**Swing arm floor lamp: product brief**

**Who and why**
- For people who read in an armchair or at a desk and want the light over the page, not over the room.
- Sold through furniture and lighting shops beside an existing antique brass range, which it must match.

**Volume and cost**
- 400 a year.
- Works cost no more than £280.

**Size and mass**
- Footprint within 350 x 180 mm, base no higher than 50 mm.
- No more than 17 kg, so that one person can move it.
- Top of the lamp never above 1,550 mm.

**Use**
- Lower edge of the shade comes down to 1,100 mm or less; height adjusts by at least 250 mm.
- Bulb reaches at least 350 mm from the upright, comes back to within 50 mm of it, and sweeps at least 250° round it.
- Oval shade with a light opening of at least 380 x 200 mm, within 500 x 270 mm outside. The user turns it by hand, with up to 10 N.
- The head moves with 2 to 8 N of hand force and stays where it is left.
- Switched from the chair, without reaching up.
- No flex to be seen above the base.

**Loads and safety**
- The height setting holds 100 N pressed down the upright, set with no more than 1 N·m by hand.
- The end of the arm takes 50 N downward for a moment, with the base held.
- Stands on a 6° slope in its worst position.
- EN 60598, dry rooms, 230 V.

**Must fit**
- E27 LED bulb, A60 size (60 x 108 mm), 8 W.
- BS 1363 wall socket, 1.7 m from the base.

**Who makes it**
- A small brass lighting workshop. There is no money for press tools or metal moulds.
- One polisher does all the finishing by hand.

**Design reasoning**

## What a long arm does to a small base

The loads fix most sizes. With the arm straight, 50 N at its end and a reach near 400 mm give 20 N·m at the upright. The head (about 1.1 kg) and arms add 5.4 N·m, so the stem and shoulder must carry about 26 N·m.

Stability limits the rest. The worst case is full height with the arm out across the narrow side of the base. Everything out there must be light, and the ballast must lie low. A handle force of 8 N at more than a metre up is also a tipping force.

## Choosing how the head moves

| Question | Options | Choice and reason |
|---|---|---|
| Reach | one rigid arm; two folding arms | Two. A rigid 350 mm arm can't come back within 50 mm of the upright. |
| Height | tilting, balanced arms; telescoping stem | Stem. Tilting arms need springs or counterweights to balance the head, which add cost and mass. With upright swivel axes, gravity turns nothing. |
| Base | all brass; brass cover over iron | Cover and iron. An all-brass base with the same wiring well takes about 14 kg of brass; this takes 4.7 kg. The cost limit decides. |
| Shade | pressed; spun; rolled from flat | Rolled. Pressing needs tools we can't buy, and an oval can't be spun on a plain lathe. |

The two arms measure 203.5 and 202 mm between axes: 405.5 mm straight, 1.5 mm when folded. They lie at different levels, so one folds over the other with 4 mm between the tubes and 2.5 mm between the balls.

## A stem that slides but does not twist

A 19.05 mm tube slides in a 25.4 mm tube. It is guided by the collar's 19.2 mm bore above and an acetal bush below. At full height the inner tube still reaches 105 mm into the outer one, and the guides span 155 mm from end to end. The inner tube's wall is 2.11 mm; at its keyway, 26 N·m gives about 70 MPa.

A steel key in the collar runs in that keyway, so the flex can't be wound up. The bush stops the tube at the top and the shoulder ball stops it at the bottom: 308 mm of travel.

An M6 thumbscrew with an acetal tip locks the height. It must hold 100 N plus 23 N of lamp. With friction of 0.15 at the tip and 0.20 at the far wall, that needs 123 / 0.35 = 350 N, or about 0.17 x 350 N x 6 mm = 0.36 N·m.

With the thumbscrew loose, the 2.3 kg above could drop on a finger, so a sprung acetal pad in the collar brakes the stem. To hold, it must press with 23 N / 0.35 = 66 N. Four disc springs give about 100 N when their screw is turned 0.6 mm past first touch, and 75 N after 0.2 mm of wear. Lacquer seals the setting.

## Swivels that carry wires

**Shoulder.** The ball turns on a hollow steel spindle, 15.95 mm in a 16 mm bore. A dog screw runs in a track round the spindle; it keeps the ball on and stops it after 291°.

**Elbow.** This swivel carries 2.3 N·m all the time. A spring in that path would let the head sag, so a flanged spindle and a 39 mm acetal thrust washer carry it. The spindle seats on no shoulder. It is nipped up, backed off a twentieth of a turn on its 1 mm pitch and thread-locked, which leaves 0.05 mm of play whatever the parts measure. A pin in an arc groove stops it after 302°.

A wave washer in each swivel gives drag and a bare metal contact for earthing.

**Arms.** Both are 17.46 mm tube. The lower one has a 2.4 mm wall and sees about 67 MPa; the upper has 1.1 mm and sees 55 MPa. A 1.1 mm wall in the lower arm would see about 115 MPa, too near yield for brass softened by brazing.

**Wires.** A coil of flex in the outer tube feeds the stroke. Above it, three single wires lie slack in one 5.5 mm glass-fibre sleeve. The narrowest bore is 7 mm, and the corners take an 8 mm bend.

## A light shade

The top of the shade is exactly half the size of its rim, so all its surface lines meet at one point and it unrolls flat. In 0.46 mm brass it weighs 0.52 kg. A 2 mm wire inside each edge stiffens and blunts it. Four bronze wires carry it on a hub that turns freely, while neck and lampholder stay fixed, so turning the shade never twists the flex.

## Pieces, materials and processes at 400 a year

| Pieces | Material | Process | What it asks of the shape |
|---|---|---|---|
| Base cover | brass CC754S | sand cast, milled outside | walls about 4 mm or more, 2° draft |
| Weight | cast iron | sand cast, faced, drilled, painted | draft, round corners |
| Top plate | brass C260 | laser cut | one stock gauge |
| Bottom plate, key | steel S235 | laser cut | a stock gauge for each |
| Stem tubes, arms | brass C260 | sawn tube; ends turned or tapped, keyway milled | stock diameters, fine threads |
| Balls, elbow halves | brass C360 | turned, milled | flat-bottomed sockets |
| Foot ring, collar, neck, neck collar, hub, spacer, thumbscrew, brake screw, plug | brass C360 | turned; collar's key window and brake screw's slot milled, collar and hub cross-drilled | thread reliefs, chamfers |
| Spindles | steel C45 | turned; shoulder's track milled, elbow's key socket broached | countersunk mouths for the wires |
| Bush, screw tip, brake pad | acetal | turned | round shapes only |
| Elbow washers | acetal | laser cut | plain outlines |
| Shade | brass C260 | laser blank, rolled, seam brazed, white inside | unrolls flat |
| Hoops; carrier wires | brass C260; phosphor bronze | bent, soft-soldered | one bend radius each |
| Cup | brass C260 | spun | round corner |
| Felt | felt | cut from sheet | plain outline |

None of these needs a press tool or a metal mould; the castings need only patterns. Most visible parts are turned, so they reach the polisher with little left to remove.

Bought: lampholder, bulb, lead with plug and foot switch, flex, sleeve, cord clamps, terminal block, threaded nipples, wave and lock washers, disc springs, grommet, cord stop, earth tags, pins, nuts and screws.

## Building the lamp along its flex

1. Braze arms, balls and elbow halves, and the spindle into the inner tube. Solder the shade group. Finish everything, then bond the top plate to the cover.
2. Fit collar and key to the inner tube, pass the wires up, and screw on the bush. Lower the coil and slider into the outer tube, then fit the brake's pad, springs and screw, the thumbscrew, foot ball and nipple.
3. Clamp ring, top plate, cover and weight with one nut. The nipple's flats key the stem to the top plate.
4. Set the elbow and try it. Draw the sleeved wires through the arms, press in the plug, and put the arms on the stem.
5. Fit neck, shade, spacer, cup and lampholder. Wire and close the base, then test earth and insulation.

## Check against the brief

| Target | Verdict |
|---|---|
| Footprint, base height | Met: 305 x 178 mm (308 mm with the grommet), 42 mm |
| 17 kg | Met in the model: 16.5 kg. That leaves 0.47 kg for heavy castings, so the first ones must be weighed |
| Top below 1,550 mm | Met: 1,399 mm |
| Shade edge at 1,100 mm, 250 mm stroke | Met: 960 mm, 308 mm |
| Reach, fold, sweep | Met: 405.5 mm, 1.5 mm, 291° |
| Shade opening and outside | Met: 434 x 235 mm, 440 x 240 mm |
| Shade turned with 10 N | **Missed** at every height: a push at the rim starts to tip the lamp at about 7 N at full height and 9 N at the lowest (see below). To be tested at the soldered joints; about 220 MPa in a wire |
| Head moves with 2 to 8 N | **Missed**: about 1.2 N at the shoulder (0.5 N·m / 0.405 m) and 1.5 N at the elbow. It stays where it is left on a level floor. A grease with more friction at the shoulder and dry acetal washers at the elbow, found by trial, must bring both to 3 N before release: 1.2 N·m at the shoulder, 0.6 N·m at the elbow |
| 100 N down the stem | To be tested on lacquered tube; 0.36 N·m calculated |
| 50 N at the arm's end | To be tested; the thrust washer's rim is closest, an estimated 58 MPa against about 65 |
| 6° slope | To be tested; estimated 14°, with the centre of mass 54 mm inside the edge and 211 mm up |
| Switch, hidden flex | Met: foot switch; all wiring above the base runs inside |
| Bulb, wall socket | Met: E27, with the bulb's end 16 mm below the shade's top; about 1.9 m of lead outside the base |
| EN 60598 | To be tested |
| £280 | Not costed; the iron ballast, unsprung arms and absence of press tools serve it. Quotes and working hours must be added up |
| 400 a year, one polisher | Not shown: the polishing of a first lamp must be timed |
| Match with the brass range | Not shown: cast, bar and sheet brass and bronze take colour differently, so finished samples must be compared with the range |

The light swivels are deliberate, but lighter than they need be. A push at the shade's rim sets the width of the base. At 160 mm and 14.95 kg, the centre of mass would lie about 42 mm inside the base's edge at worst, and 147 N x 42 mm / 1.27 m = 5 N would start to lift the lamp. At 178 mm and, with more iron, 16.5 kg, it takes about 162 N x 54 mm / 1.27 m = 7 N, over twice the 3 N that the swivels must reach, but short of the 10 N that a hand may put on the shade. For that, the rim could stand no higher than 162 N x 54 mm / 10 N = 0.87 m. About 28 N hung on the arm's end tips the lamp sideways when the base isn't held. Arms shortened towards 350 mm of reach add margin, but the stem must come down too; both are to be worked out before release.

Other trade-offs:
- The brake makes the head heavy to raise: 23 N + 0.35 x 100 N = 58 N. With the arm straight at full height, friction in the guides adds 0.35 x 5.4 N·m / 0.155 m = 12 N, which makes 70 N. Lowering takes a push too: there, 35 N + 12 N - 23 N = 24 N. The instructions must say to lift and press at the shoulder ball: under the arm's end, 162 N x 123 mm / 494 mm = 40 N tips the lamp, and a push down on it tips the lamp at 28 N, before the stem slides. Words alone don't close that hazard: a spring to carry the 23 N, a lighter brake and longer guides must be designed, so that the stem slides first. The brake's hold, and the lacquer's wear under its pad, are still to be tested.
- No more than an estimated 27 N may hang on the head for good, or the thrust washer creeps.
- The lower arm, the sliding tube and the shade can rely only on the swivels' wave washers for their earth. The sleeve and double insulation back that up. The greased contacts have yet to be measured against the 0.5 Ω of EN 60598; a swivel that fails needs an earth wire across it, and the shade, which turns without end, would then need a stop too.
- The elbow's plug is pressed in for good, which makes rewiring hard.

The model below still has the light swivels.

design.py (build123d, millimetres) builds the pieces and their assembly, and ends with product, the parts list, where each made piece names the folder of its shop programs. Its other words: bodies: what moves as one, the first standing still; joins: how the copies of a body hold; joints: a tree, each at 0 in the pose drawn; after: joints that move first; holds_by: the pair that keeps a setting, or hand, or load; flexible: thin and springy; stops: copies that meet at the end of a range; cables: drawn only; order: each copy with the way it comes from, and how far; show: about six seconds of the product at work; comes_out: pulls right out; in_place: wound, tied or threaded where it sits; yearly: how many are made in a year; spec: the ratings, loads, sizes and flows of such a product. Part 1 of 2:

FILE: design.py
"""Swing arm floor lamp in antique brass: weighted base, telescoping stem, two arms, oval shade."""
from math import cos, degrees, hypot, radians, sin, sqrt, tan, tau

from build123d import *


# Base
BASE_L, BASE_W, PLINTH_H = 305, 178, 19
TIER_L, TIER_W, TIER_TOP, TIER_R = 297, 170, 37.5, 16
LAND_L, LAND_W, COVER_H = 260, 160, 38.2  # the land leaves a shadow line under the top plate
TOP_L, TOP_W, TOP_T = 266, 166, 2.28
STEM_X = BASE_L / 2 - 70
PLINTH_CORNER = 1
ROOM_L, ROOM_W, ROOM_H, ROOM_CORNER, ROOM_R = 288, 163, 33.5, 14, 10  # hollow of the cover
DRAFT, CAST_R = 2, 3
PAD_D, PAD_Z = 50, 32  # the cover's seats on the weight
BOTTOM_L, BOTTOM_W, BOTTOM_T = ROOM_L - 3, ROOM_W - 3, 3.42
FELT_L, FELT_W, FELT_T, FELT_CORNER = BASE_L - 1, BASE_W - 1, 1.5, 2
WEIGHT_L, WEIGHT_W, WEIGHT_H = ROOM_L - 4, ROOM_W - 4, PAD_Z - BOTTOM_T
WEIGHT_CORNER, WEIGHT_R = 13, 9
WELL_L, WELL_W, WELL_X, WELL_H, WELL_CORNER = 164, 90, 49, 22, 12  # room for the wiring
SEAT_L, SEAT_W, SEAT_X, SEAT_H, SEAT_CORNER = 126, 60, 60, 20.5, 8  # faced pad in the well
POCKET_D, POCKET_H = 36, 24.5  # takes the stem nut and its socket
CHANNEL_W, CHANNEL_H, LEAD_Z = 16, 16, 10.5  # way out for the lead
BOTTOM_SCREWS = [(x, y) for x in (-115, 115) for y in (-65, 65)]
CLAMPS_AT, CLAMP_PITCH, BLOCK_AT, EARTH_AT = ((115, 0), (8, 12)), 16, (42, 12), (45, -18)
CLAMP_SCREWS = [(x, y + side * CLAMP_PITCH / 2) for x, y in CLAMPS_AT for side in (-1, 1)]
M4_DEPTH, M4_DRILL, M4_CLEAR, M4_SINK = 11, 14, 4.5, 9

# Threads, as diameter and pitch; all are drawn plain
LAMP_THREAD, NECK_THREAD, BASE_THREAD = (10, 1), (13, 1), (16, 1.5)  # M10x1 and M13x1 lamp threads, M16x1.5 base nipple
STEM_THREAD, BUSH_THREAD = (23, 1), (18, 1)
THUMB_THREAD, DOG_THREAD, M4, M3 = (6, 1), (8, 1.25), (4, 0.7), (3, 0.5)
RELIEF_W, RELIEF_CUT, LEAD_IN, EDGE = 2, 1.4, 0.7, 0.3  # thread relief, thread chamfer, broken edge
CORD_BORE, NIPPLE_BORE, STEM_HOLE = 8, 7, 16.5
MOUTH_D, STUD_MOUTH_D = 10, 7.8  # countersinks where the wires leave the spindles
NIPPLE_FLATS, FLATS_PLAY = 14, 0.15  # the base nipple's flats key the stem to the top plate

# Stem
BALL_R = 20
RING_D, RING_H, RING_RIM, RING_DOME_R, RING_COVE_R = 49, 9.5, 1, 30, 4.5
RING_KNEE, RING_NECK_D = (14.5, 5.5), 22.6
FOOT_LOW, FOOT_HIGH = -16.5, 15.5  # the foot ball's flats
FOOT_BORE, FOOT_TAP, FOOT_DRILL = 10, 20, 24
OUTER_D, OUTER_L = 25.4, 674
OUTER_WALL, STEM_SPIGOT, OUTER_TAP = 1.7, 25, 27
COLLAR_D, COLLAR_H, COLLAR_R = 34, 40, 1.5
NOSE_D, NOSE_L = STEM_THREAD[0] - 2 * LEAD_IN, 20  # plain end of the collar's spigot: holds the key clear of the thread locker
COLLAR_SPIGOT = STEM_SPIGOT + NOSE_L
KNOB_D, KNOB_T, KNOB_R, THUMB_L, THUMB_Z, THUMB_WAY = 20, 6, 1, 9.5, 23, -100
KNURL_DEPTH = 0.3  # the knob's rim has a straight knurl, DIN 82 RAA 0.8, drawn plain
INNER_D, INNER_SHOWN = 19.05, 183
INNER_WALL, COLLAR_BORE, CLEAR_BORE, RISE = 2.11, 19.2, 19.5, 125
BUSH_D, BUSH_L, BUSH_TAP, BUSH_DRILL, BUSH_FLOOR = 21.7, 60, 38, 4, 10  # the floor, below the tube's end, carries the cord stop
INNER_L = INNER_SHOWN + COLLAR_H + COLLAR_SPIGOT + RISE + BUSH_L
KEY_W, KEY_T, KEY_SPAN, KEY_Z, KEY_PLAY = 3.5, 2.28, 11, -STEM_SPIGOT - NOSE_L / 2, 0.2  # in a window of the collar's nose, shut in by the outer tube
KEYWAY_W, KEYWAY_DEPTH, KEYWAY_SPARE = KEY_W + KEY_PLAY, 1.2, 3  # groove in the back of the tube: keeps the flex from winding up
KEYWAY_ENDS = BUSH_L + COLLAR_SPIGOT + KEY_Z - KEY_SPAN / 2 - KEYWAY_SPARE, INNER_L - COLLAR_H + KEY_Z + KEY_SPAN / 2 + KEYWAY_SPARE
TIP_D, TIP_T, TIP_HOLE, TIP_L, TIP_TIGHT = 4.6, 1, 3, 4, 0.06
BARB_D, BARB_AT, BARB_L, BARB_GROOVE = 3.2, 1.3, 0.9, 3.4  # ring on the tip's shank, and its groove in the screw
BRAKE_D, BRAKE_T, BRAKE_PIN_D, BRAKE_PIN_L = 8.8, 1.5, 4, 1.1  # sprung pad that brakes the stem while the thumbscrew is loose
BRAKE_SPRING_D, BRAKE_SPRING_BORE, BRAKE_SPRING_H = 8, 4.2, 1.6  # four disc springs at their set height, 0.6 below their free height
BRAKE_TAP, BRAKE_SCREW_L, BRAKE_SLOT_W, BRAKE_SLOT_DEPTH = 12, 3.5, 1.2, 1  # the thread starts this far from the stem's axis

# Arms and swivels
ARM_D, ARM_L = 17.462, 187
ARM_OFFSET = 10.5  # the arms lie 0.8 inside the balls' poles, so that their ends seat on the sockets' floors
LOWER_WALL, UPPER_WALL, SOCKET_D = 2.4, 1.1, 17.6  # the lower arm carries twice the moment
BALL_FLOOR, LOWER_FLOOR, UPPER_FLOOR = 7.5, 9, 7.5  # arm sockets' floors, from the swivel axes
TENON_D, TENON_L, TENON_SEAT, WAY_FLOOR = 14.9, 4, 15, 3  # the lower arm's tenon laps all round in the shoulder, where the moment is greatest
TENON_R = 0.7  # rounds the tenon's bore, on the inside of the wires' bend
BALL_FLAT, BALL_GAP = 17.5, 0.2
SWIVEL_BORE, RUN_PLAY, BALL_BORE, BALL_WAY = 16, 0.05, 11, 14
WAVE_OD, WAVE_ID = 15.8, 12.2
WAVE_T, WAVE_COUNT, WAVE_FREE, WAVE_GAP = 0.25, 3, 2.1, 1.6  # strip, waves, free and fitted height; one in each swivel gives drag and a bare contact
SPIGOT_D, SPIGOT_L = SWIVEL_BORE - RUN_PLAY, BALL_GAP + BALL_FLAT - WAVE_GAP
DOG_D, DOG_L, DOG_SCREW_L, DOG_Z, DOG_TIP = 5.5, 2, 10, -8, 6.1  # ISO 4028 M8x10
TRACK_R, TRACK_W, TRACK_END_R, TRACK_ARC = 5.6, 5.8, 6, 266  # the dog's track round the shoulder spindle
END_D, END_FLOOR, END_WAY = 5.7, 5.9, 145  # the track's drilled ends, which cradle the dog
TRACK_Z = BALL_GAP + BALL_FLAT + DOG_Z
TRACK_TOP = TRACK_Z + DOG_D / 2
SHANK_SEAT, SHANK_DEPTH, SHANK_L, BRAZE_GAP = 15, 32, 30, 0.05
SHANK_D = SHANK_SEAT - 2 * BRAZE_GAP
THRUST_D, THRUST_T, THRUST_PLAY = 39, 0.5, 0.2  # greased acetal, between the elbow's halves and under its flange
ELBOW_BORE, WEB_T, FLANGE_BORE, FLANGE_D, FLANGE_T = 11.5, 4.5, 15, 14.8, 2  # the flange's back is level with the floor of the wires' way
END_PLAY = 0.05  # set on each elbow: the spindle is nipped up by hand, backed off a twentieth of a turn and thread-locked
SET_ROOM = 1  # the journal stops this far short of the upper half, which leaves the spindle free to be set
UNDERCUT_D, UNDERCUT_W = 10.8, 1.3  # relief under the flange, so that its washer lies flat
ELBOW_GAP = THRUST_T + END_PLAY
ELBOW_D, FLANGE_Z, WAVE_SEAT = ELBOW_BORE - RUN_PLAY, -ELBOW_GAP - WEB_T - THRUST_T, WAVE_GAP - ELBOW_GAP
STUD_L, HEX_AF, HEX_DEPTH = 9, 7.1, 4.5  # socket for a 7 mm hexagon key
UPPER_TAP, UPPER_DRILL, UPPER_WAY, LOWER_WAY = 11, 14.5, 13, 11  # the last two: levels of the wires' ways into the arms, whose edges are rounded by hand
PIN_D, PIN_HOLE, PIN_DRILL, PIN_L, PIN_DEPTH, PIN_R, PIN_WAY = 4, 3.97, 3.8, 10, 7.3, 15, -70
STOP_W, STOP_DEPTH, STOP_ARC = 4.4, 2.5, 300
PLUG_D, PLUG_FROM, PLUG_LEAD = SWIVEL_BORE + 0.04, 15.5, 0.2  # pressed home on a shoulder
LOWER_REACH, UPPER_REACH = BALL_FLOOR + ARM_L + LOWER_FLOOR, UPPER_FLOOR + ARM_L + BALL_FLOOR
LOWER_AIM, UPPER_AIM, SHADE_AIM = 99.5, 184, 146

# Head
NECK_D, SLEEVE_L, WAIST_D, NECK_L, WAIST_R = 19.05, 17, 13, 36, 1
NECK_STUD, HEAD_TAP, HEAD_DRILL = 15, 17, 14
NECK_TAP, NECK_DRILL, NIPPLE_IN, NIPPLE_L = 17, 20, 15, 50
NECK_COLLAR_H, SPACER_H, LAMP_HOLE = 8.5, 4.2, 10.2
HUB_D, HUB_T = 36, 6
HUB_BORE, HUB_GAP = 12, 0.15  # the hub turns all round on the spacer's journal, so the shade never twists the wires
JOURNAL_D = HUB_BORE - RUN_PLAY
WIRE_D, WIRE_COUNT, WIRE_BEND_R, WIRE_KNEE = 4, 4, 10, 39
WIRE_SLOPES, WIRE_RISE = (60, 48), 18
WIRE_HOLE, WIRE_ROOT, WIRE_LAP = 4.1, 10, 35
WIRE_WAYS = [(k + 0.5) * 360 / WIRE_COUNT for k in range(WIRE_COUNT)]
CUP_D, CUP_R = 44, 3
CUP_H, CUP_T = 40, 0.61  # the lampholder stands 21 above the rim, for the fingers
SHADE_L, SHADE_W, SHADE_H, SHADE_TOP = 440, 240, 130, 0.5  # the top is half the size of the rim
SHADE_T, SEAM_GAP = 0.46, 0.1  # light, so that the lamp stands on a slope; butt seam at the back
HOOP_D, RIM_HOOP_Z, TOP_HOOP_Z = 2, 0, SHADE_H - 1  # wires inside both edges stiffen and blunt them
SHADE_LIFT = 38  # rim above the middle of the hub
SHADE_APEX = SHADE_H / (1 - SHADE_TOP)

# Bought parts
HOLDER_D, HOLDER_H, HOLDER_CAP, HOLDER_ROOM, HOLDER_FLOOR = 39, 55, 10, 24, 30
E27, BULB_D, BULB_L, BULB_CAP, BULB_TIP = (26.5, 3.63), 60, 108, 27, 5  # E27 cap and A60 bulb
BASE_NIPPLE_L, BASE_NIPPLE_IN, LOCK_T, NUT_AF, NUT_H = 50, 18, 1.4, 24, 8
CUP_LOCK_T, CUP_NUT_AF, CUP_NUT_H = 0.9, 16, 5
LEAD_D, CORE_D, POLE_PITCH = 5.8, 2, 10  # 3 x 0.75 mm2
FLEX_D, FLEX_BEND_R, SINGLE_D, SINGLE_BEND_R = 5, 20, 1.8, 8  # three FEP wires of 0.5 mm2, sheathed as far as the cord stop
BRAID_D, BRAID_BORE, BRAID_END = 5.5, 4.5, HOLDER_CAP + 2  # one sleeve over the three wires, shut in between the cord stop and the lampholder
LOWER_RUN, UPPER_RUN = LOWER_WAY + 0.5, UPPER_WAY + 1  # its levels in the elbow's ways, clear of the spindle's mouths
COIL_R, COIL_PITCH, COIL_TURNS, CORD_STOP_D, CORD_STOP_H = 7.5, 32, 6, 12, 8
CLAMP_H, CLAMP_BED, CLAMP_SQUEEZE = 8.5, 1.5, 0.8
BLOCK_L, BLOCK_H, TAG_T, TAG_L, EARTH_LOCK_T = 17, 14, 0.8, 14, 0.5
SWITCH_D, SWITCH_H, BUTTON_D, BUTTON_H, BUTTON_PUSH, MAINS_PLUG = 62, 18, 20, 7, 3, (48, 48, 21)

UP = (Align.CENTER, Align.CENTER, Align.MIN)
CUT = Mode.SUBTRACT


def rod(d, z0, z1, mode=Mode.ADD, on=Plane.XY):
    """A round feature between two heights on a plane's normal."""
    with Locations(on.offset(min(z0, z1))):
        Cylinder(d / 2, abs(z1 - z0), align=UP, mode=mode)


def point(d):
    """Length of a 118 degree drill point."""
    return d / 2 / tan(radians(59))


def drilled(d, z0, z1, on=Plane.XY):
    """A blind hole from z0 to z1 with its drill point."""
    rod(d, z0, z1, CUT, on)
    with Locations(on.offset(z1).location * Rot(180 * (z1 < z0), 0, 0)):
        Cone(d / 2, 0, point(d), align=UP, mode=CUT)


def stud(thread, z0, z1):
    """A male thread from its shoulder at z0 to z1, with relief and lead-in."""
    d, sign = thread[0], 1 if z1 > z0 else -1
    rod(d - RELIEF_CUT, z0, z0 + sign * RELIEF_W)
    rod(d, z0 + sign * RELIEF_W, z1 - sign * LEAD_IN)
    with Locations(Pos(0, 0, z1 - sign * LEAD_IN) * Rot(90 - 90 * sign, 0, 0)):
        Cone(d / 2, d / 2 - LEAD_IN, LEAD_IN, align=UP)


def mouth(d, z, way):
    """A 90 degree countersink, d across at height z, that sinks along way."""
    with Locations(Pos(0, 0, z) * Rot(90 - 90 * way, 0, 0)):
        Cone(d / 2, 0, d / 2, align=UP, mode=CUT)


def across(z):
    """The plane whose normal runs along +X at height z."""
    return Plane.YZ.shift_origin((0, 0, z))


def beside(z):
    """The plane whose normal runs along -Y at height z."""
    return Plane.XZ.shift_origin((0, 0, z))


def rim(piece, z):
    """The outer edge of a round piece at height z."""
    return piece.edges().filter_by(GeomType.CIRCLE).filter_by_position(Axis.Z, z - 0.001, z + 0.001).sort_by(SortBy.RADIUS)[-1]


def core(thread):
    """Tap drill size."""
    return round(thread[0] - thread[1], 1)


def cast_block(length, width, height, corner, edge):
    """A drafted block with round corners and a round top edge."""
    with BuildPart() as block:
        with BuildSketch():
            RectangleRounded(length, width, corner)
        extrude(amount=height, taper=DRAFT)
        fillet(block.edges().group_by(Axis.Z)[-1], edge)
    return block.part


def cover_room(pad_z=PAD_Z):
    with BuildPart() as room:
        add(cast_block(ROOM_L, ROOM_W, ROOM_H, ROOM_CORNER, ROOM_R))
        with Locations((-STEM_X, 0, pad_z), (STEM_X, 0, pad_z)):
            Cone(PAD_D / 2 - (PAD_Z - pad_z), PAD_D / 2 + ROOM_H - PAD_Z, ROOM_H - pad_z, align=UP, mode=CUT)
    return room.part


def make_base_cover():
    with BuildPart() as cover:
        Box(TIER_L, TIER_W, TIER_TOP, align=UP)
        fillet(cover.edges().filter_by(Axis.Y).group_by(Axis.Z)[-1], TIER_R)
        with BuildSketch():
            RectangleRounded(BASE_L, BASE_W, PLINTH_CORNER)
        extrude(amount=PLINTH_H)
        Box(LAND_L, LAND_W, COVER_H, align=UP)
        add(cover_room(), mode=CUT)
        with Locations((STEM_X, 0)):
            Hole(STEM_HOLE / 2)
        rod(LAMP_THREAD[0], ROOM_L / 2 - 2, BASE_L / 2, CUT, across(LEAD_Z))
    return cover.part


def make_top_plate():
    with BuildPart() as plate:
        with BuildSketch():
            RectangleRounded(TOP_L, TOP_W, PLINTH_CORNER)
        extrude(amount=TOP_T)
        with BuildSketch(Plane.XY.shift_origin((STEM_X, 0, 0))):
            Circle(STEM_HOLE / 2)
            Rectangle(2 * STEM_HOLE, NIPPLE_FLATS + FLATS_PLAY, mode=Mode.INTERSECT)
        extrude(amount=TOP_T, mode=CUT)
    return plate.part


def weight_block():
    return cast_block(WEIGHT_L, WEIGHT_W, WEIGHT_H, WEIGHT_CORNER, WEIGHT_R)


def weight_well(seat_h=SEAT_H):
    with BuildPart() as well:
        with Locations((WELL_X, 0)):
            add(cast_block(WELL_L, WELL_W, WELL_H, WELL_CORNER, CAST_R))
        with Locations((WEIGHT_L / 2 - 5, 0)):
            add(cast_block(40, CHANNEL_W, CHANNEL_H, 2 * CAST_R, CAST_R))
        with BuildSketch(Plane.XY.offset(WELL_H)):
            with Locations((SEAT_X, 0)):
                RectangleRounded(SEAT_L, SEAT_W, SEAT_CORNER)
        extrude(amount=seat_h - WELL_H, taper=45, mode=CUT)
        fillet(well.faces().sort_by(Axis.Z)[-1].inner_wires()[0].edges(), CAST_R)
    return well.part


def make_weight():
    with BuildPart() as weight:
        add(weight_block())
        add(weight_well(), mode=CUT)
        with Locations((STEM_X, 0)):
            Hole(STEM_HOLE / 2)
            rod(POCKET_D, 0, POCKET_H, CUT)
        with Locations(*CLAMP_SCREWS, BLOCK_AT):
            Hole(M3[0] / 2)
        with Locations(EARTH_AT):
            Hole(M4[0] / 2)
        with Locations(*BOTTOM_SCREWS):
            rod(M4[0], 0, M4_DEPTH, CUT)
            drilled(core(M4), 0, M4_DRILL)
    return weight.part


def make_bottom_plate():
    with BuildPart() as plate:
        with BuildSketch():
            RectangleRounded(BOTTOM_L, BOTTOM_W, WEIGHT_CORNER)
        extrude(amount=BOTTOM_T)
        with Locations(*[Pos(x, y) * Rot(180, 0, 0) for x, y in BOTTOM_SCREWS]):
            CounterSinkHole(M4_CLEAR / 2, M4_SINK / 2, counter_sink_angle=90)
    return plate.part


def make_felt():
    with BuildPart() as felt:
        with BuildSketch():
            RectangleRounded(FELT_L, FELT_W, FELT_CORNER)
            with Locations(*BOTTOM_SCREWS):
                Circle(M4_SINK / 2, mode=CUT)
        extrude(amount=FELT_T)
    return felt.part


def make_foot_ring():
    with BuildPart() as ring:
        with BuildSketch(Plane.XZ):
            with BuildLine():
                Polyline((RING_NECK_D / 2, RING_H), (0, RING_H), (0, 0), (RING_D / 2, 0), (RING_D / 2, RING_RIM))
                RadiusArc((RING_D / 2, RING_RIM), RING_KNEE, -RING_DOME_R)
                RadiusArc(RING_KNEE, (RING_NECK_D / 2, RING_H), RING_COVE_R)
            make_face()
        revolve(axis=Axis.Z)
        Hole(STEM_HOLE / 2)
    return ring.part


def make_foot_ball():
    with BuildPart() as ball:
        Sphere(BALL_R)
        rod(3 * BALL_R, FOOT_LOW, FOOT_HIGH, Mode.INTERSECT)
        stud(STEM_THREAD, FOOT_HIGH, FOOT_HIGH + STEM_SPIGOT)
        Hole(FOOT_BORE / 2)
        drilled(core(BASE_THREAD), FOOT_LOW, FOOT_LOW + FOOT_DRILL)
        rod(BASE_THREAD[0], FOOT_LOW, FOOT_LOW + FOOT_TAP, CUT)
    return ball.part


def make_outer_tube():
    with BuildPart() as tube:
        rod(OUTER_D, 0, OUTER_L)
        Hole(OUTER_D / 2 - OUTER_WALL)
        rod(STEM_THREAD[0], 0, OUTER_TAP, CUT)
        rod(STEM_THREAD[0], OUTER_L - OUTER_TAP, OUTER_L, CUT)
    return tube.part


def make_collar():
    with BuildPart() as collar:
        rod(COLLAR_D, 0, COLLAR_H)
        fillet([rim(collar, 0), rim(collar, COLLAR_H)], COLLAR_R)
        stud(STEM_THREAD, 0, -STEM_SPIGOT)
        rod(NOSE_D, -COLLAR_SPIGOT, -STEM_SPIGOT)
        Hole(COLLAR_BORE / 2)
        rod(THUMB_THREAD[0], 0, COLLAR_D, CUT, across(THUMB_Z))
        rod(core(LAMP_THREAD), 0, COLLAR_D, CUT, beside(THUMB_Z))
        rod(LAMP_THREAD[0], BRAKE_TAP, COLLAR_D, CUT, beside(THUMB_Z))
        rod(CLEAR_BORE, -COLLAR_SPIGOT, 0, CUT)
        with BuildSketch(across(KEY_Z)):
            SlotCenterToCenter(KEY_SPAN, KEYWAY_W, rotation=90)
        extrude(amount=-COLLAR_D, mode=CUT)
    return collar.part


def make_key():
    with BuildPart() as key:
        with BuildSketch():
            SlotCenterToCenter(KEY_SPAN, KEY_W)
        extrude(amount=KEY_T)
    return key.part

def make_thumbscrew():
    with BuildPart() as screw:
        rod(KNOB_D, 0, KNOB_T)
        fillet(screw.edges().filter_by(GeomType.CIRCLE), KNOB_R)
        stud(THUMB_THREAD, 0, -THUMB_L)
        end = Plane.XY.offset(-THUMB_L)
        drilled(TIP_HOLE, 0, TIP_L, end)
        rod(BARB_GROOVE, BARB_AT, BARB_AT + BARB_L, CUT, end)
    return screw.part


def make_screw_tip():
    with BuildPart() as tip:
        rod(TIP_D, -TIP_T, 0)
        rod(TIP_HOLE + TIP_TIGHT, 0, TIP_L)
        with Locations((0, 0, BARB_AT)):
            Cone(BARB_D / 2, (TIP_HOLE + TIP_TIGHT) / 2, BARB_L, align=UP)
        with Locations((0, 0, TIP_L)):  # seats on the hole's floor
            Cone((TIP_HOLE + TIP_TIGHT) / 2, 0, point(TIP_HOLE), align=UP)
    return tip.part


def make_brake_pad():
    """Its pin centres the springs."""
    with BuildPart() as pad:
        rod(BRAKE_D, 0, BRAKE_T)
        rod(BRAKE_PIN_D, BRAKE_T, BRAKE_T + BRAKE_PIN_L)
    return pad.part


def make_brake_screw():
    with BuildPart() as screw:
        rod(LAMP_THREAD[0], 0, BRAKE_SCREW_L)
        chamfer(screw.edges().filter_by(GeomType.CIRCLE), EDGE)
        with Locations((0, 0, BRAKE_SCREW_L)):
            Box(2 * LAMP_THREAD[0], BRAKE_SLOT_W, 2 * BRAKE_SLOT_DEPTH, mode=CUT)
    return screw.part


def make_inner_tube():
    with BuildPart() as tube:
        rod(INNER_D, BUSH_TAP, INNER_L)
        stud(BUSH_THREAD, BUSH_TAP, 0)
        Hole(INNER_D / 2 - INNER_WALL)
        rod(SHANK_SEAT, INNER_L - SHANK_DEPTH, INNER_L, CUT)
        with BuildSketch(across(sum(KEYWAY_ENDS) / 2).offset(INNER_D / 2)):
            SlotCenterToCenter(KEYWAY_ENDS[1] - KEYWAY_ENDS[0], KEYWAY_W, rotation=90)
        extrude(amount=-KEYWAY_DEPTH, mode=CUT)
    return tube.part


def make_guide_bush():
    with BuildPart() as bush:
        rod(BUSH_D, -BUSH_FLOOR, BUSH_L)
        chamfer(rim(bush, -BUSH_FLOOR), LEAD_IN)
        Hole(NIPPLE_BORE / 2)
        rod(CLEAR_BORE, BUSH_TAP, BUSH_L, CUT)
        drilled(core(BUSH_THREAD), BUSH_TAP, -BUSH_DRILL)
        rod(BUSH_THREAD[0], -RELIEF_W, BUSH_TAP, CUT)
    return bush.part

def make_shoulder_spindle():
    """The dog screw's track keeps the ball on the journal and holds its grease, and the track's ends stop the turn."""
    with BuildPart() as spindle:
        rod(SHANK_D, -SHANK_L, 0)
        rod(SPIGOT_D, 0, SPIGOT_L)
        chamfer([rim(spindle, -SHANK_L), rim(spindle, SPIGOT_L)], EDGE)
        Hole(NIPPLE_BORE / 2)
        mouth(MOUTH_D, -SHANK_L, 1)
        mouth(MOUTH_D, SPIGOT_L, -1)
        for side in (-1, 1):
            drilled(END_D, SPIGOT_D / 2, END_FLOOR, across(TRACK_Z).rotated((0, 0, side * END_WAY)))
        with BuildSketch(Plane.XY.offset(TRACK_TOP)):
            SlotArc(Edge.make_circle(TRACK_R + TRACK_END_R, start_angle=-TRACK_ARC / 2, end_angle=TRACK_ARC / 2), 2 * TRACK_END_R)
        extrude(amount=TRACK_W, dir=(0, 0, -1), mode=CUT)
    return spindle.part


def arm_ball():
    """A ball with a flat, and a stepped arm socket that opens into the bore on its axis."""
    with BuildPart() as ball:
        Sphere(BALL_R, rotation=(0, 0, 180))
        split(bisect_by=Plane.XY.offset(-BALL_FLAT))
        rod(SOCKET_D, BALL_FLOOR, BALL_R, CUT, across(ARM_OFFSET))
        rod(TENON_SEAT, WAY_FLOOR, BALL_FLOOR, CUT, across(ARM_OFFSET))
    return ball.part


def make_swivel_ball():
    with BuildPart() as ball:
        add(arm_ball())
        rod(SWIVEL_BORE, -BALL_FLAT, 0, CUT)
        drilled(BALL_BORE, 0, BALL_WAY)
        rod(DOG_THREAD[0], 0, BALL_R, CUT, across(DOG_Z))
    return ball.part


def make_head_ball():
    with BuildPart() as ball:
        add(arm_ball())
        drilled(core(NECK_THREAD), -BALL_FLAT, HEAD_DRILL)
        rod(NECK_THREAD[0], -BALL_FLAT, HEAD_TAP - BALL_FLAT, CUT)
    return ball.part


def bevel(floor):
    """A socket is open toward the ball's pole. This chamfer takes the arm's end down to the ball there, and the braze fills it."""
    return round(ARM_OFFSET + ARM_D / 2 - sqrt(BALL_R**2 - floor**2), 1)


def make_lower_arm():
    with BuildPart() as arm:
        rod(ARM_D, 0, ARM_L)
        chamfer(rim(arm, 0), bevel(BALL_FLOOR))
        chamfer(rim(arm, ARM_L), bevel(LOWER_FLOOR))
        rod(TENON_D, -TENON_L, 0)
        fillet(rim(arm, -TENON_L), EDGE)
        Hole(ARM_D / 2 - LOWER_WALL)
        fillet(arm.faces().sort_by(Axis.Z)[0].inner_wires()[0].edges(), TENON_R)
    return arm.part


def make_upper_arm():
    with BuildPart() as arm:
        rod(ARM_D, 0, ARM_L)
        chamfer(rim(arm, 0), bevel(UPPER_FLOOR))
        chamfer(rim(arm, ARM_L), bevel(BALL_FLOOR))
        Hole(ARM_D / 2 - UPPER_WALL)
    return arm.part


def make_lower_elbow():
    """Built dome up, like the upper half, and fitted dome down."""
    with BuildPart() as half:
        Sphere(BALL_R, rotation=(0, 0, 180))
        split(bisect_by=Plane.XY)
        Hole(ELBOW_BORE / 2)
        rod(SWIVEL_BORE, 0, WAVE_SEAT, CUT)
        rod(FLANGE_BORE, WEB_T, BALL_R, CUT)
        rod(SWIVEL_BORE, PLUG_FROM, BALL_R, CUT)
        rod(SOCKET_D, LOWER_FLOOR, BALL_R, CUT, across(ARM_OFFSET))
        rod(CORD_BORE, 0, BALL_R, CUT, across(LOWER_WAY))
        with PolarLocations(PIN_R, 1, PIN_WAY):
            rod(PIN_HOLE, 0, PIN_DEPTH, CUT)
            drilled(PIN_DRILL, 0, PIN_DEPTH + 1)
    return half.part


def make_upper_elbow():
    with BuildPart() as half:
        Sphere(BALL_R, rotation=(0, 0, 180))
        split(bisect_by=Plane.XY)
        rod(LAMP_THREAD[0], 0, UPPER_TAP, CUT)
        drilled(core(LAMP_THREAD), 0, UPPER_DRILL)
        rod(SOCKET_D, UPPER_FLOOR, BALL_R, CUT, across(ARM_OFFSET))
        drilled(CORD_BORE, BALL_R, 0, across(UPPER_WAY))
        with BuildSketch():
            SlotArc(Edge.make_circle(PIN_R, start_angle=180 - STOP_ARC / 2, end_angle=180 + STOP_ARC / 2), STOP_W)
        extrude(amount=STOP_DEPTH, dir=(0, 0, 1), mode=CUT)
    return half.part


def make_elbow_spindle():
    """Its thread sets the end play, whatever web and washers measure. Flange and thrust washer carry the head's moment, with no spring between."""
    with BuildPart() as spindle:
        rod(FLANGE_D, FLANGE_Z - FLANGE_T, FLANGE_Z)
        chamfer(rim(spindle, FLANGE_Z - FLANGE_T), EDGE)
        rod(UNDERCUT_D, FLANGE_Z, FLANGE_Z + UNDERCUT_W)
        rod(ELBOW_D, FLANGE_Z + UNDERCUT_W, -SET_ROOM)
        stud(LAMP_THREAD, -SET_ROOM, STUD_L)
        Hole(NIPPLE_BORE / 2)
        mouth(MOUTH_D, FLANGE_Z - FLANGE_T, 1)
        mouth(STUD_MOUTH_D, STUD_L, -1)
        with BuildSketch(Plane.XY.offset(FLANGE_Z - FLANGE_T)):
            RegularPolygon(HEX_AF / 2, 6, major_radius=False)
        extrude(amount=HEX_DEPTH, mode=CUT)
    return spindle.part


def make_thrust_washer():
    with BuildPart() as washer:
        with BuildSketch():
            Circle(THRUST_D / 2)
            Circle((SWIVEL_BORE + THRUST_PLAY) / 2, mode=CUT)
            with PolarLocations(PIN_R, 1, PIN_WAY):
                Circle((PIN_D + THRUST_PLAY) / 2, mode=CUT)
        extrude(amount=THRUST_T)
    return washer.part


def make_flange_washer():
    return make_ring(FLANGE_D, ELBOW_BORE + THRUST_PLAY, 0, THRUST_T)


def make_elbow_plug():
    with BuildPart() as plug:
        rod(PLUG_D, PLUG_FROM, BALL_R + 1)
        chamfer(rim(plug, PLUG_FROM), PLUG_LEAD)
        Sphere(BALL_R, mode=Mode.INTERSECT)
    return plug.part


def make_neck():
    """Built stud up, and fitted stud down."""
    with BuildPart() as neck:
        rod(WAIST_D, -NECK_L, 0)
        fillet(rim(neck, -NECK_L), WAIST_R)
        rod(NECK_D, -SLEEVE_L, 0)
        chamfer(rim(neck, -SLEEVE_L), EDGE)
        stud(NECK_THREAD, 0, NECK_STUD)
        Hole(CORD_BORE / 2)
        drilled(core(LAMP_THREAD), -NECK_L, NECK_DRILL - NECK_L)
        rod(LAMP_THREAD[0], -NECK_L, NECK_TAP - NECK_L, CUT)
    return neck.part


def make_neck_collar():
    with BuildPart() as collar:
        rod(NECK_D, 0, NECK_COLLAR_H)
        chamfer(collar.edges().filter_by(GeomType.CIRCLE), EDGE)
        Hole(LAMP_THREAD[0] / 2)
    return collar.part


def make_spacer():
    """Its journal seats on the neck collar, so the cup nut clamps it and not the hub."""
    with BuildPart() as spacer:
        rod(NECK_D, 0, SPACER_H)
        chamfer(spacer.edges().filter_by(GeomType.CIRCLE), EDGE)
        rod(JOURNAL_D, -HUB_GAP - HUB_T, 0)
        Hole(LAMP_HOLE / 2)
    return spacer.part


def make_carrier_hub():
    with BuildPart() as hub:
        rod(HUB_D, -HUB_T / 2, HUB_T / 2)
        chamfer(hub.edges().filter_by(GeomType.CIRCLE), EDGE)
        Hole(HUB_BORE / 2)
        rod(SWIVEL_BORE, HUB_T / 2 + HUB_GAP - WAVE_GAP, HUB_T / 2, CUT)
        for aim in WIRE_WAYS:
            drilled(WIRE_HOLE, HUB_D / 2, WIRE_ROOT, Plane.YZ.rotated((0, 0, aim)))
    return hub.part


def wire_corners():
    """The wire's corners as (radius, height): out of the hub, up past the cup, then a lap along the inside of the shade."""
    aim, straight, end_r = radians(WIRE_WAYS[0]), (SHADE_L - SHADE_W) / 2, SHADE_W / 2
    rim_r = straight * cos(aim) + sqrt(end_r**2 - (straight * sin(aim)) ** 2)
    facing = (rim_r - straight * cos(aim)) / end_r  # cosine between the wire's plane and the wall's normal, in plan
    inside = (SHADE_T + BRAZE_GAP + WIRE_D / 2) * hypot(1, rim_r * facing / SHADE_APEX) / facing
    lean, (steep, flat) = rim_r / SHADE_APEX, (1 / tan(radians(a)) for a in WIRE_SLOPES)
    bow = WIRE_KNEE + WIRE_RISE * steep
    z = (rim_r - inside + lean * SHADE_LIFT - bow + flat * WIRE_RISE) / (flat + lean)
    r, lap = bow + flat * (z - WIRE_RISE), WIRE_LAP / hypot(1, lean)
    return [(WIRE_ROOT, 0), (WIRE_KNEE, 0), (bow, WIRE_RISE), (r, z), (r - lean * lap, z + lap)]


def make_carrier_wire():
    with BuildPart() as wire:
        with BuildLine(Plane.XZ):
            FilletPolyline(*wire_corners(), radius=WIRE_BEND_R)
        with BuildSketch(Plane.YZ.offset(WIRE_ROOT)):
            Circle(WIRE_D / 2)
        sweep()
    return wire.part


def make_cup():
    with BuildPart() as cup:
        rod(CUP_D, 0, CUP_H)
        fillet(rim(cup, 0), CUP_R)
        offset(amount=-CUP_T, openings=cup.faces().sort_by(Axis.Z)[-1])
        Hole(LAMP_HOLE / 2)
    return cup.part


def make_shade():
    with BuildPart() as form:
        with BuildSketch():
            SlotOverall(SHADE_L, SHADE_W)
        with BuildSketch(Plane.XY.offset(SHADE_H)):
            SlotOverall(SHADE_L * SHADE_TOP, SHADE_W * SHADE_TOP)
        loft(ruled=True)
    with BuildPart() as shade:
        add(Solid.thicken(Shell(form.faces().sort_by(Axis.Z)[1:-1]), -SHADE_T))
        Box(SEAM_GAP, SHADE_W, 3 * SHADE_H, align=(Align.CENTER, Align.MAX, Align.CENTER), mode=CUT)
    return shade.part


def hoop_size(z):
    """Half the straight, and the end radius, of a wire that lies inside the shade at height z."""
    inside = SHADE_T + BRAZE_GAP + HOOP_D / 2
    x, r = (half * (1 - z / SHADE_APEX) - inside * hypot(1, half / SHADE_APEX) for half in (SHADE_L / 2, SHADE_W / 2))
    return x - r, r


def make_hoop(z):
    x, r = hoop_size(z)
    with BuildPart() as hoop:
        with BuildLine():
            Line((SEAM_GAP, r), (x, r))
            ThreePointArc((x, r), (x + r, 0), (x, -r))
            Line((x, -r), (-x, -r))
            ThreePointArc((-x, -r), (-x - r, 0), (-x, r))
            Line((-x, r), (-SEAM_GAP, r))
        with BuildSketch(Plane.YZ.offset(SEAM_GAP)):
            with Locations((r, 0)):
                Circle(HOOP_D / 2)
        sweep()
    return hoop.part


def make_ring(outside, bore, z0, z1):
    """Washers, the lamp nipple and the cord stop."""
    with BuildPart() as ring:
        rod(outside, z0, z1)
        Hole(bore / 2)
    return ring.part


def make_base_nipple():
    with BuildPart() as nipple:
        with BuildSketch():
            Circle(BASE_THREAD[0] / 2)
            Rectangle(2 * BASE_THREAD[0], NIPPLE_FLATS, mode=Mode.INTERSECT)
            Circle(FOOT_BORE / 2, mode=CUT)
        extrude(amount=-BASE_NIPPLE_L)
    return nipple.part


def make_wave_washer():
    """At its free height, so that its crests reach into the faces that they press."""
    angles = [tau * k / (8 * WAVE_COUNT) for k in range(8 * WAVE_COUNT)]
    edges = [Edge.make_spline([(d / 2 * cos(a), d / 2 * sin(a), (WAVE_GAP - WAVE_T + (WAVE_FREE - WAVE_T) * cos(WAVE_COUNT * a)) / 2) for a in angles], periodic=True)
             for d in (WAVE_ID, WAVE_OD)]
    with BuildPart() as washer:
        add(Solid.extrude(Face.make_surface_from_curves(*edges), (0, 0, WAVE_T)))
    return washer.part


def make_nut(thread, flats, height):
    """ISO 4035."""
    with BuildPart() as nut:
        with BuildSketch():
            RegularPolygon(flats / 2, 6, major_radius=False)
            Circle(thread[0] / 2, mode=CUT)
        extrude(amount=height)
    return nut.part


def make_pan_screw(d, length):
    """ISO 7045."""
    head_d, head_h = {3: (5.6, 2.4), 4: (8, 3.1)}[d]
    with BuildPart() as screw:
        rod(head_d, 0, head_h)
        fillet(rim(screw, head_h), head_h / 2)
        rod(d, -length, 0)
    return screw.part


def make_bottom_screw():
    """ISO 10642 M4x12."""
    with BuildPart() as screw:
        with Locations((0, 0, -2.48)):
            Cone(2, 4.48, 2.48, align=UP)
        rod(4, -12, 0)
        with BuildSketch():
            RegularPolygon(1.25, 6, major_radius=False)
        extrude(amount=-1.5, mode=CUT)
    return screw.part


def make_dog_screw():
    with BuildPart() as screw:
        rod(DOG_D, 0, DOG_L)
        rod(DOG_THREAD[0], DOG_L, DOG_SCREW_L)
        with BuildSketch(Plane.XY.offset(DOG_SCREW_L)):
            RegularPolygon(2, 6, major_radius=False)
        extrude(amount=-3, mode=CUT)
    return screw.part


def make_stop_pin():
    with BuildPart() as pin:
        rod(PIN_D, 0, PIN_L)
        chamfer(pin.edges().filter_by(GeomType.CIRCLE), PIN_D / 10)
    return pin.part


def make_lampholder():
    """Its bracket goes on the nipple first; the body is wired, then screwed to the bracket through its mouth. Drawn as one"""
    with BuildPart() as holder:
        rod(HOLDER_D, 0, HOLDER_H)
        chamfer(rim(holder, 0), CUP_R)
        rod(LAMP_THREAD[0], 0, HOLDER_CAP, CUT)
        rod(HOLDER_D - 8, HOLDER_CAP, HOLDER_ROOM, CUT)
        rod(E27[0], HOLDER_FLOOR, HOLDER_H, CUT)
        with Locations((-POLE_PITCH, 0), (POLE_PITCH, 0), (0, POLE_PITCH)):  # live, neutral and earth terminals
            rod(5, HOLDER_ROOM - 3, HOLDER_ROOM)
    return holder.part


def make_bulb():
    with BuildPart() as bulb:
        with Locations((0, 0, BULB_L - BULB_D / 2)):
            Sphere(BULB_D / 2)
        with Locations((0, 0, BULB_CAP)):
            Cone(E27[0] / 2, 27, 39, align=UP)
        rod(E27[0], BULB_TIP, BULB_CAP)
        Cone(5, 11, BULB_TIP, align=UP)  # centre contact
    return bulb.part


def make_grommet():
    with BuildPart() as grommet:
        rod(13, 0, 3)
        fillet(rim(grommet, 3), 1.5)
        rod(LAMP_THREAD[0], -9, 0)
        Hole(LEAD_D / 2 + 0.2)
    return grommet.part


def make_sleeve(start, level, reach, end):
    """Up one axis, along an arm and up the next. The sleeve is one uncut length that twists with the swivels, drawn as a part for each arm"""
    with BuildPart() as sleeve:
        with BuildLine(Plane.XZ):
            FilletPolyline((0, start), (0, level), (reach, level), (reach, end), radius=SINGLE_BEND_R)
        with BuildSketch(Plane.XY.offset(start)):
            Circle(BRAID_D / 2)
            Circle(BRAID_BORE / 2, mode=CUT)
        sweep()
    return sleeve.part


def make_cord_clamp(d):
    """An insulating bed and a saddle, drawn as one"""
    with BuildPart() as clamp:
        with BuildSketch():
            SlotCenterToCenter(CLAMP_PITCH, 8, rotation=90)
            with GridLocations(0, CLAMP_PITCH, 1, 2):
                Circle(1.7, mode=CUT)
        extrude(amount=CLAMP_H)
        with Locations((0, 0, CLAMP_BED)):
            Box(8, d + 0.4, d - CLAMP_SQUEEZE, align=UP, mode=CUT)
    return clamp.part


def make_terminal_block():
    with BuildPart() as block:
        Box(BLOCK_L, 2 * POLE_PITCH, BLOCK_H, align=UP)
        Hole(1.6)
        with GridLocations(0, POLE_PITCH, 1, 2):
            rod(3, 2, BLOCK_L, CUT, across(BLOCK_H / 2))
            rod(3, -2, -BLOCK_L, CUT, across(BLOCK_H / 2))
    return block.part


def make_earth_tag():
    with BuildPart() as tag:
        with BuildSketch():
            Circle(4)
            Rectangle(TAG_L, 4, align=(Align.MIN, Align.CENTER))
            Circle(2.15, mode=CUT)
        extrude(amount=TAG_T)
        rod(4, TAG_L - 6, TAG_L, on=across(2.1))
    return tag.part


def make_foot_switch():
    with BuildPart() as switch:
        rod(SWITCH_D, 0, SWITCH_H)
        fillet(rim(switch, SWITCH_H), 7)
        rod(BUTTON_D + 0.4, SWITCH_H - 2 * BUTTON_PUSH, SWITCH_H, CUT)
    return switch.part


def make_switch_button():
    with BuildPart() as button:
        rod(BUTTON_D, -BUTTON_PUSH, BUTTON_H)
        fillet(rim(button, BUTTON_H), 2)
    return button.part

def make_mains_plug():
    """BS 1363, lying on its back."""
    with BuildPart() as plug:
        Box(*MAINS_PLUG, align=UP)
        fillet(plug.edges().filter_by(Axis.Z), 12)
        with Locations((-8, -11.1, MAINS_PLUG[2]), (-8, 11.1, MAINS_PLUG[2])):
            Box(4, 6.35, 17.7, align=UP)
        with Locations((14.2, 0, MAINS_PLUG[2])):
            Box(8, 4, 22.7, align=UP)
    return plug.part


# Where the pieces stand; the stem's axis is the Z axis
FLIP, SIDEWAYS = Rot(180, 0, 0), Rot(0, 90, 0)
BASE = Pos(-STEM_X, 0, FELT_T)
SEAT = BASE * Pos(0, 0, BOTTOM_T + SEAT_H)
NUT_SEAT = BASE * Pos(STEM_X, 0, BOTTOM_T + POCKET_H) * FLIP
OUTLET = NUT_SEAT * Pos(0, 0, POCKET_H - FLEX_D / 2 - 0.5) * Rot(0, 0, 160)  # the flex's bend under the nut
RING_Z = FELT_T + COVER_H + TOP_T
FOOT_Z = RING_Z + RING_H - FOOT_LOW
COLLAR_Z = FOOT_Z + FOOT_HIGH + OUTER_L
INNER_TOP = COLLAR_Z + COLLAR_H + INNER_SHOWN
COLLAR = Pos(0, 0, COLLAR_Z) * Rot(0, 0, THUMB_WAY)
THUMB = COLLAR * Pos(0, 0, THUMB_Z) * SIDEWAYS
BRAKE = COLLAR * Pos(0, 0, THUMB_Z) * Rot(0, 0, -90) * SIDEWAYS  # a quarter turn from thumbscrew and keyway
INNER = Pos(0, 0, INNER_TOP - INNER_L) * Rot(0, 0, THUMB_WAY + 180)
CORD_STOP = INNER * Pos(0, 0, point(CORD_STOP_D) - point(core(BUSH_THREAD)) - BUSH_DRILL)
SHOULDER = Pos(0, 0, INNER_TOP + BALL_GAP + BALL_FLAT) * Rot(0, 0, LOWER_AIM)
LOWER = SHOULDER * Pos(LOWER_REACH, 0, 2 * ARM_OFFSET) * Rot(0, 180, 0)
UPPER = Pos(LOWER.position) * Pos(0, 0, ELBOW_GAP) * Rot(0, 0, UPPER_AIM)
HEAD = UPPER * Pos(UPPER_REACH, 0, 2 * ARM_OFFSET) * Rot(0, 180, 0)
NECK = Pos(HEAD.position) * Pos(0, 0, BALL_FLAT) * Rot(0, 0, SHADE_AIM)
HUB = NECK * Pos(0, 0, NECK_L + NECK_COLLAR_H + HUB_T / 2)
SHADE = HUB * Pos(0, 0, SHADE_LIFT)

SPACER = HUB * Pos(0, 0, HUB_T / 2 + HUB_GAP)
CUP = SPACER * Pos(0, 0, SPACER_H)
CUP_NUT = CUP * Pos(0, 0, CUP_T + CUP_LOCK_T)
HOLDER = CUP_NUT * Pos(0, 0, CUP_NUT_H)
SHOULDER_RUN, HEAD_RUN = 2 * ARM_OFFSET - LOWER_RUN, 2 * ARM_OFFSET - UPPER_RUN
BRAID_FOOT, BRAID_TOP = CORD_STOP.position.Z + CORD_STOP_H - SHOULDER.position.Z, HOLDER.position.Z + BRAID_END - UPPER.position.Z
CLAMP, FLEX_CLAMP, BLOCK, EARTH = (SEAT * Pos(*place) * FLIP for place in (*CLAMPS_AT, BLOCK_AT, EARTH_AT))
FLEX_EARTH = EARTH * Pos(0, 0, TAG_T) * Rot(0, 0, 180)
SWITCH = Pos(-30, BASE_W / 2 + SWITCH_D / 2 + 8)  # lies behind the base
PLUG = Pos(84, BASE_W / 2 + MAINS_PLUG[1] / 2 + 8)  # lies behind the base

if __name__ == "__main__":
    wire, tag, wave = make_carrier_wire(), make_earth_tag(), make_wave_washer()
    assembly = Compound(children=[
        BASE * make_base_cover(),  # Base cover-1
        BASE * Pos(0, 0, COVER_H) * make_top_plate(),  # Top plate-1
        BASE * Pos(0, 0, BOTTOM_T) * make_weight(),  # Weight-1
        BASE * make_bottom_plate(),  # Bottom plate-1
        *[BASE * Pos(x, y) * FLIP * make_bottom_screw() for x, y in BOTTOM_SCREWS],  # Bottom screw
        Pos(-STEM_X, 0) * make_felt(),  # Felt-1
        Pos(0, 0, RING_Z) * make_foot_ring(),  # Foot ring-1
        Pos(0, 0, FOOT_Z) * make_foot_ball(),  # Foot ball-1
        Pos(0, 0, FOOT_Z + FOOT_LOW + BASE_NIPPLE_IN) * make_base_nipple(),  # Base nipple-1
        NUT_SEAT * make_ring(26, 17, 0, LOCK_T),  # Lock washer-1
        NUT_SEAT * Pos(0, 0, LOCK_T) * make_nut(BASE_THREAD, NUT_AF, NUT_H),  # Nut-1
        Pos(0, 0, FOOT_Z + FOOT_HIGH) * make_outer_tube(),  # Outer tube-1
        COLLAR * make_collar(),  # Collar-1
        THUMB * Pos(0, 0, INNER_D / 2 + TIP_T + THUMB_L) * make_thumbscrew(),  # Thumbscrew-1
        THUMB * Pos(0, 0, INNER_D / 2 + TIP_T) * make_screw_tip(),  # Screw tip-1
        BRAKE * Pos(0, 0, INNER_D / 2) * make_brake_pad(),  # Brake pad-1
        BRAKE * Pos(0, 0, INNER_D / 2 + BRAKE_T) * make_ring(BRAKE_SPRING_D, BRAKE_SPRING_BORE, 0, BRAKE_SPRING_H),  # Brake spring-1
        BRAKE * Pos(0, 0, INNER_D / 2 + BRAKE_T + BRAKE_SPRING_H) * make_brake_screw(),  # Brake screw-1
        COLLAR * Pos(KEYWAY_DEPTH - INNER_D / 2 - KEY_PLAY / 2, 0, KEY_Z) * Rot(0, -90, 0) * make_key(),  # Key-1
        INNER * make_inner_tube(),  # Inner tube-1
        INNER * make_guide_bush(),  # Guide bush-1
        CORD_STOP * make_ring(CORD_STOP_D, FLEX_D, 0, CORD_STOP_H),  # Cord stop-1
        Pos(0, 0, INNER_TOP) * Rot(0, 0, 180) * make_shoulder_spindle(),  # Shoulder spindle-1
        SHOULDER * Pos(0, 0, -WAVE_GAP) * wave,  # Wave washer-1
        SHOULDER * make_swivel_ball(),  # Swivel ball-1
        SHOULDER * Pos(DOG_TIP, 0, DOG_Z) * SIDEWAYS * make_dog_screw(),  # Dog screw-1
        SHOULDER * Pos(BALL_FLOOR, 0, ARM_OFFSET) * SIDEWAYS * make_lower_arm(),  # Lower arm-1
        LOWER * make_lower_elbow(),  # Lower elbow-1
        LOWER * Rot(0, 0, PIN_WAY) * Pos(PIN_R, 0, PIN_DEPTH - PIN_L) * make_stop_pin(),  # Stop pin-1
        LOWER * Pos(0, 0, -THRUST_T) * make_thrust_washer(),  # Thrust washer-1
        LOWER * Pos(0, 0, -ELBOW_GAP) * wave,  # Wave washer-2
        LOWER * Pos(0, 0, WEB_T) * make_flange_washer(),  # Flange washer-1
        LOWER * make_elbow_plug(),  # Elbow plug-1
        UPPER * make_elbow_spindle(),  # Elbow spindle-1
        UPPER * make_upper_elbow(),  # Upper elbow-1
        UPPER * Pos(UPPER_FLOOR, 0, ARM_OFFSET) * SIDEWAYS * make_upper_arm(),  # Upper arm-1
        HEAD * make_head_ball(),  # Head ball-1
        SHOULDER * make_sleeve(BRAID_FOOT, SHOULDER_RUN, LOWER_REACH, 2 * ARM_OFFSET + ELBOW_GAP),  # Lower sleeve-1
        UPPER * make_sleeve(0, UPPER_RUN, UPPER_REACH, BRAID_TOP),  # Upper sleeve-1
        NECK * Rot(0, 180, 0) * make_neck(),  # Neck-1
        NECK * Pos(0, 0, NECK_L - NIPPLE_IN) * make_ring(LAMP_THREAD[0], NIPPLE_BORE, 0, NIPPLE_L),  # Lamp nipple-1
        NECK * Pos(0, 0, NECK_L) * make_neck_collar(),  # Neck collar-1
        HUB * make_carrier_hub(),  # Carrier hub-1
        *[HUB * Rot(0, 0, aim) * wire for aim in WIRE_WAYS],  # Carrier wire
        SHADE * make_shade(),  # Shade-1
        SHADE * Pos(0, 0, RIM_HOOP_Z) * make_hoop(RIM_HOOP_Z),  # Rim hoop-1
        SHADE * Pos(0, 0, TOP_HOOP_Z) * make_hoop(TOP_HOOP_Z),  # Top hoop-1
        SPACER * Pos(0, 0, -WAVE_GAP) * wave,  # Wave washer-3
        SPACER * make_spacer(),  # Spacer-1
        CUP * make_cup(),  # Cup-1
        CUP_NUT * make_ring(18, 10.5, -CUP_LOCK_T, 0),  # Cup washer-1
        CUP_NUT * make_nut(LAMP_THREAD, CUP_NUT_AF, CUP_NUT_H),  # Cup nut-1
        HOLDER * make_lampholder(),  # Lampholder-1
        HOLDER * Pos(0, 0, HOLDER_FLOOR) * make_bulb(),  # Bulb-1
        BASE * Pos(BASE_L / 2, 0, LEAD_Z) * SIDEWAYS * make_grommet(),  # Grommet-1
        CLAMP * make_cord_clamp(LEAD_D),  # Cord clamp-1
        FLEX_CLAMP * make_cord_clamp(FLEX_D),  # Flex clamp-1
        *[SEAT * Pos(x, y, -CLAMP_H) * FLIP * make_pan_screw(3, 16) for x, y in CLAMP_SCREWS],  # Clamp screw
        BLOCK * make_terminal_block(),  # Terminal block-1
        BLOCK * Pos(0, 0, BLOCK_H) * make_pan_screw(3, 20),  # Block screw-1
        EARTH * tag,  # Earth tag-1
        FLEX_EARTH * tag,  # Earth tag-2
        FLEX_EARTH * Pos(0, 0, TAG_T) * make_ring(8, 4.3, 0, EARTH_LOCK_T),  # Earth washer-1
        FLEX_EARTH * Pos(0, 0, TAG_T + EARTH_LOCK_T) * make_pan_screw(4, 8),  # Earth screw-1
        SWITCH * make_foot_switch(),  # Foot switch-1
        SWITCH * Pos(0, 0, SWITCH_H) * make_switch_button(),  # Switch button-1
        PLUG * make_mains_plug(),  # Mains plug-1
    ])


def at(place, *point):
    return list((place * Pos(*point)).position)


def way(place, *vector):
    return list((place * Pos(*vector)).position - place.position)


def run(body, place, *stations):
    """Points of a cable on one body, each with its direction."""
    return [[body, at(place, *point), way(place, *heading)] for point, heading in stations]


def corner(body, place, level, x, y, outward):
    """A wire's bend from a swivel's axis into the arm, or back; x and y are its place in the sleeve."""
    stations = [((x, y, level - SINGLE_BEND_R), Z), ((SINGLE_BEND_R, y, level - x), X), ((BALL_R, y, level - x), X)]
    return run(body, place, *(stations if outward else [(point, [-v for v in heading]) for point, heading in stations[::-1]]))


def thread(size, z0, z1, male=False, on=Plane.XY):
    return {"male": male, "d": size[0], "pitch": size[1], "from": list(on.offset(z0).origin), "to": list(on.offset(z1).origin)}


def made(name, material, finish=None, threads=(), **more):
    return {name: {"folder": name.lower().replace(" ", "_"), "material": material, "finish": finish or material, "threads": list(threads), **more}}


def put(copies, source=(0, 0, 1), travel=60):
    return {"put": copies.split(", "), "from": list(source), "travel": travel}


ANTIQUE, BAR, SHEET = "#6e4d2e brass", "brass C360", "brass C260"
BRONZE, C45, PLATE, ACETAL = "phosphor bronze", "steel C45", "mild steel S235", "acetal (POM)"
X, Z, BACK, DOWN = (1, 0, 0), (0, 0, 1), (-1, 0, 0), (0, 0, -1)
BROWN, BLUE, GREEN = "brown plastic", "blue plastic", "green plastic"
SWING = END_WAY + degrees((END_D - DOG_D) / SPIGOT_D)
SHOULDER_RANGE = [180 - LOWER_AIM - SWING, 180 - LOWER_AIM + SWING]
ELBOW_SWING = STOP_ARC / 2 + degrees((STOP_W - PIN_D) / 2 / PIN_R)
ELBOW_RANGE = [LOWER_AIM - UPPER_AIM - PIN_WAY + side * ELBOW_SWING for side in (-1, 1)]
HEIGHT_RANGE = [-INNER_SHOWN - BALL_GAP, RISE]
POLE, TAG_END = POLE_PITCH / 2, (TAG_L, 0, 2.1)
LEAD_END, FLEX_END = (STEM_X - 6, 24, -8), (22, 12, -8)  # where the sheaths are stripped
LEAD_GRIP, FLEX_GRIP = (CLAMP_BED + (d - CLAMP_SQUEEZE) / 2 for d in (LEAD_D, FLEX_D))
SHEATH_END = (0, 0, CORD_STOP_H)
LAY = [(SINGLE_D / sqrt(3) * cos(tau * k / 3), SINGLE_D / sqrt(3) * sin(tau * k / 3)) for k in range(3)]  # the three wires in their sleeve
COIL = Pos(0, 0, FOOT_Z + FOOT_HIGH + STEM_SPIGOT + COIL_PITCH / 2)
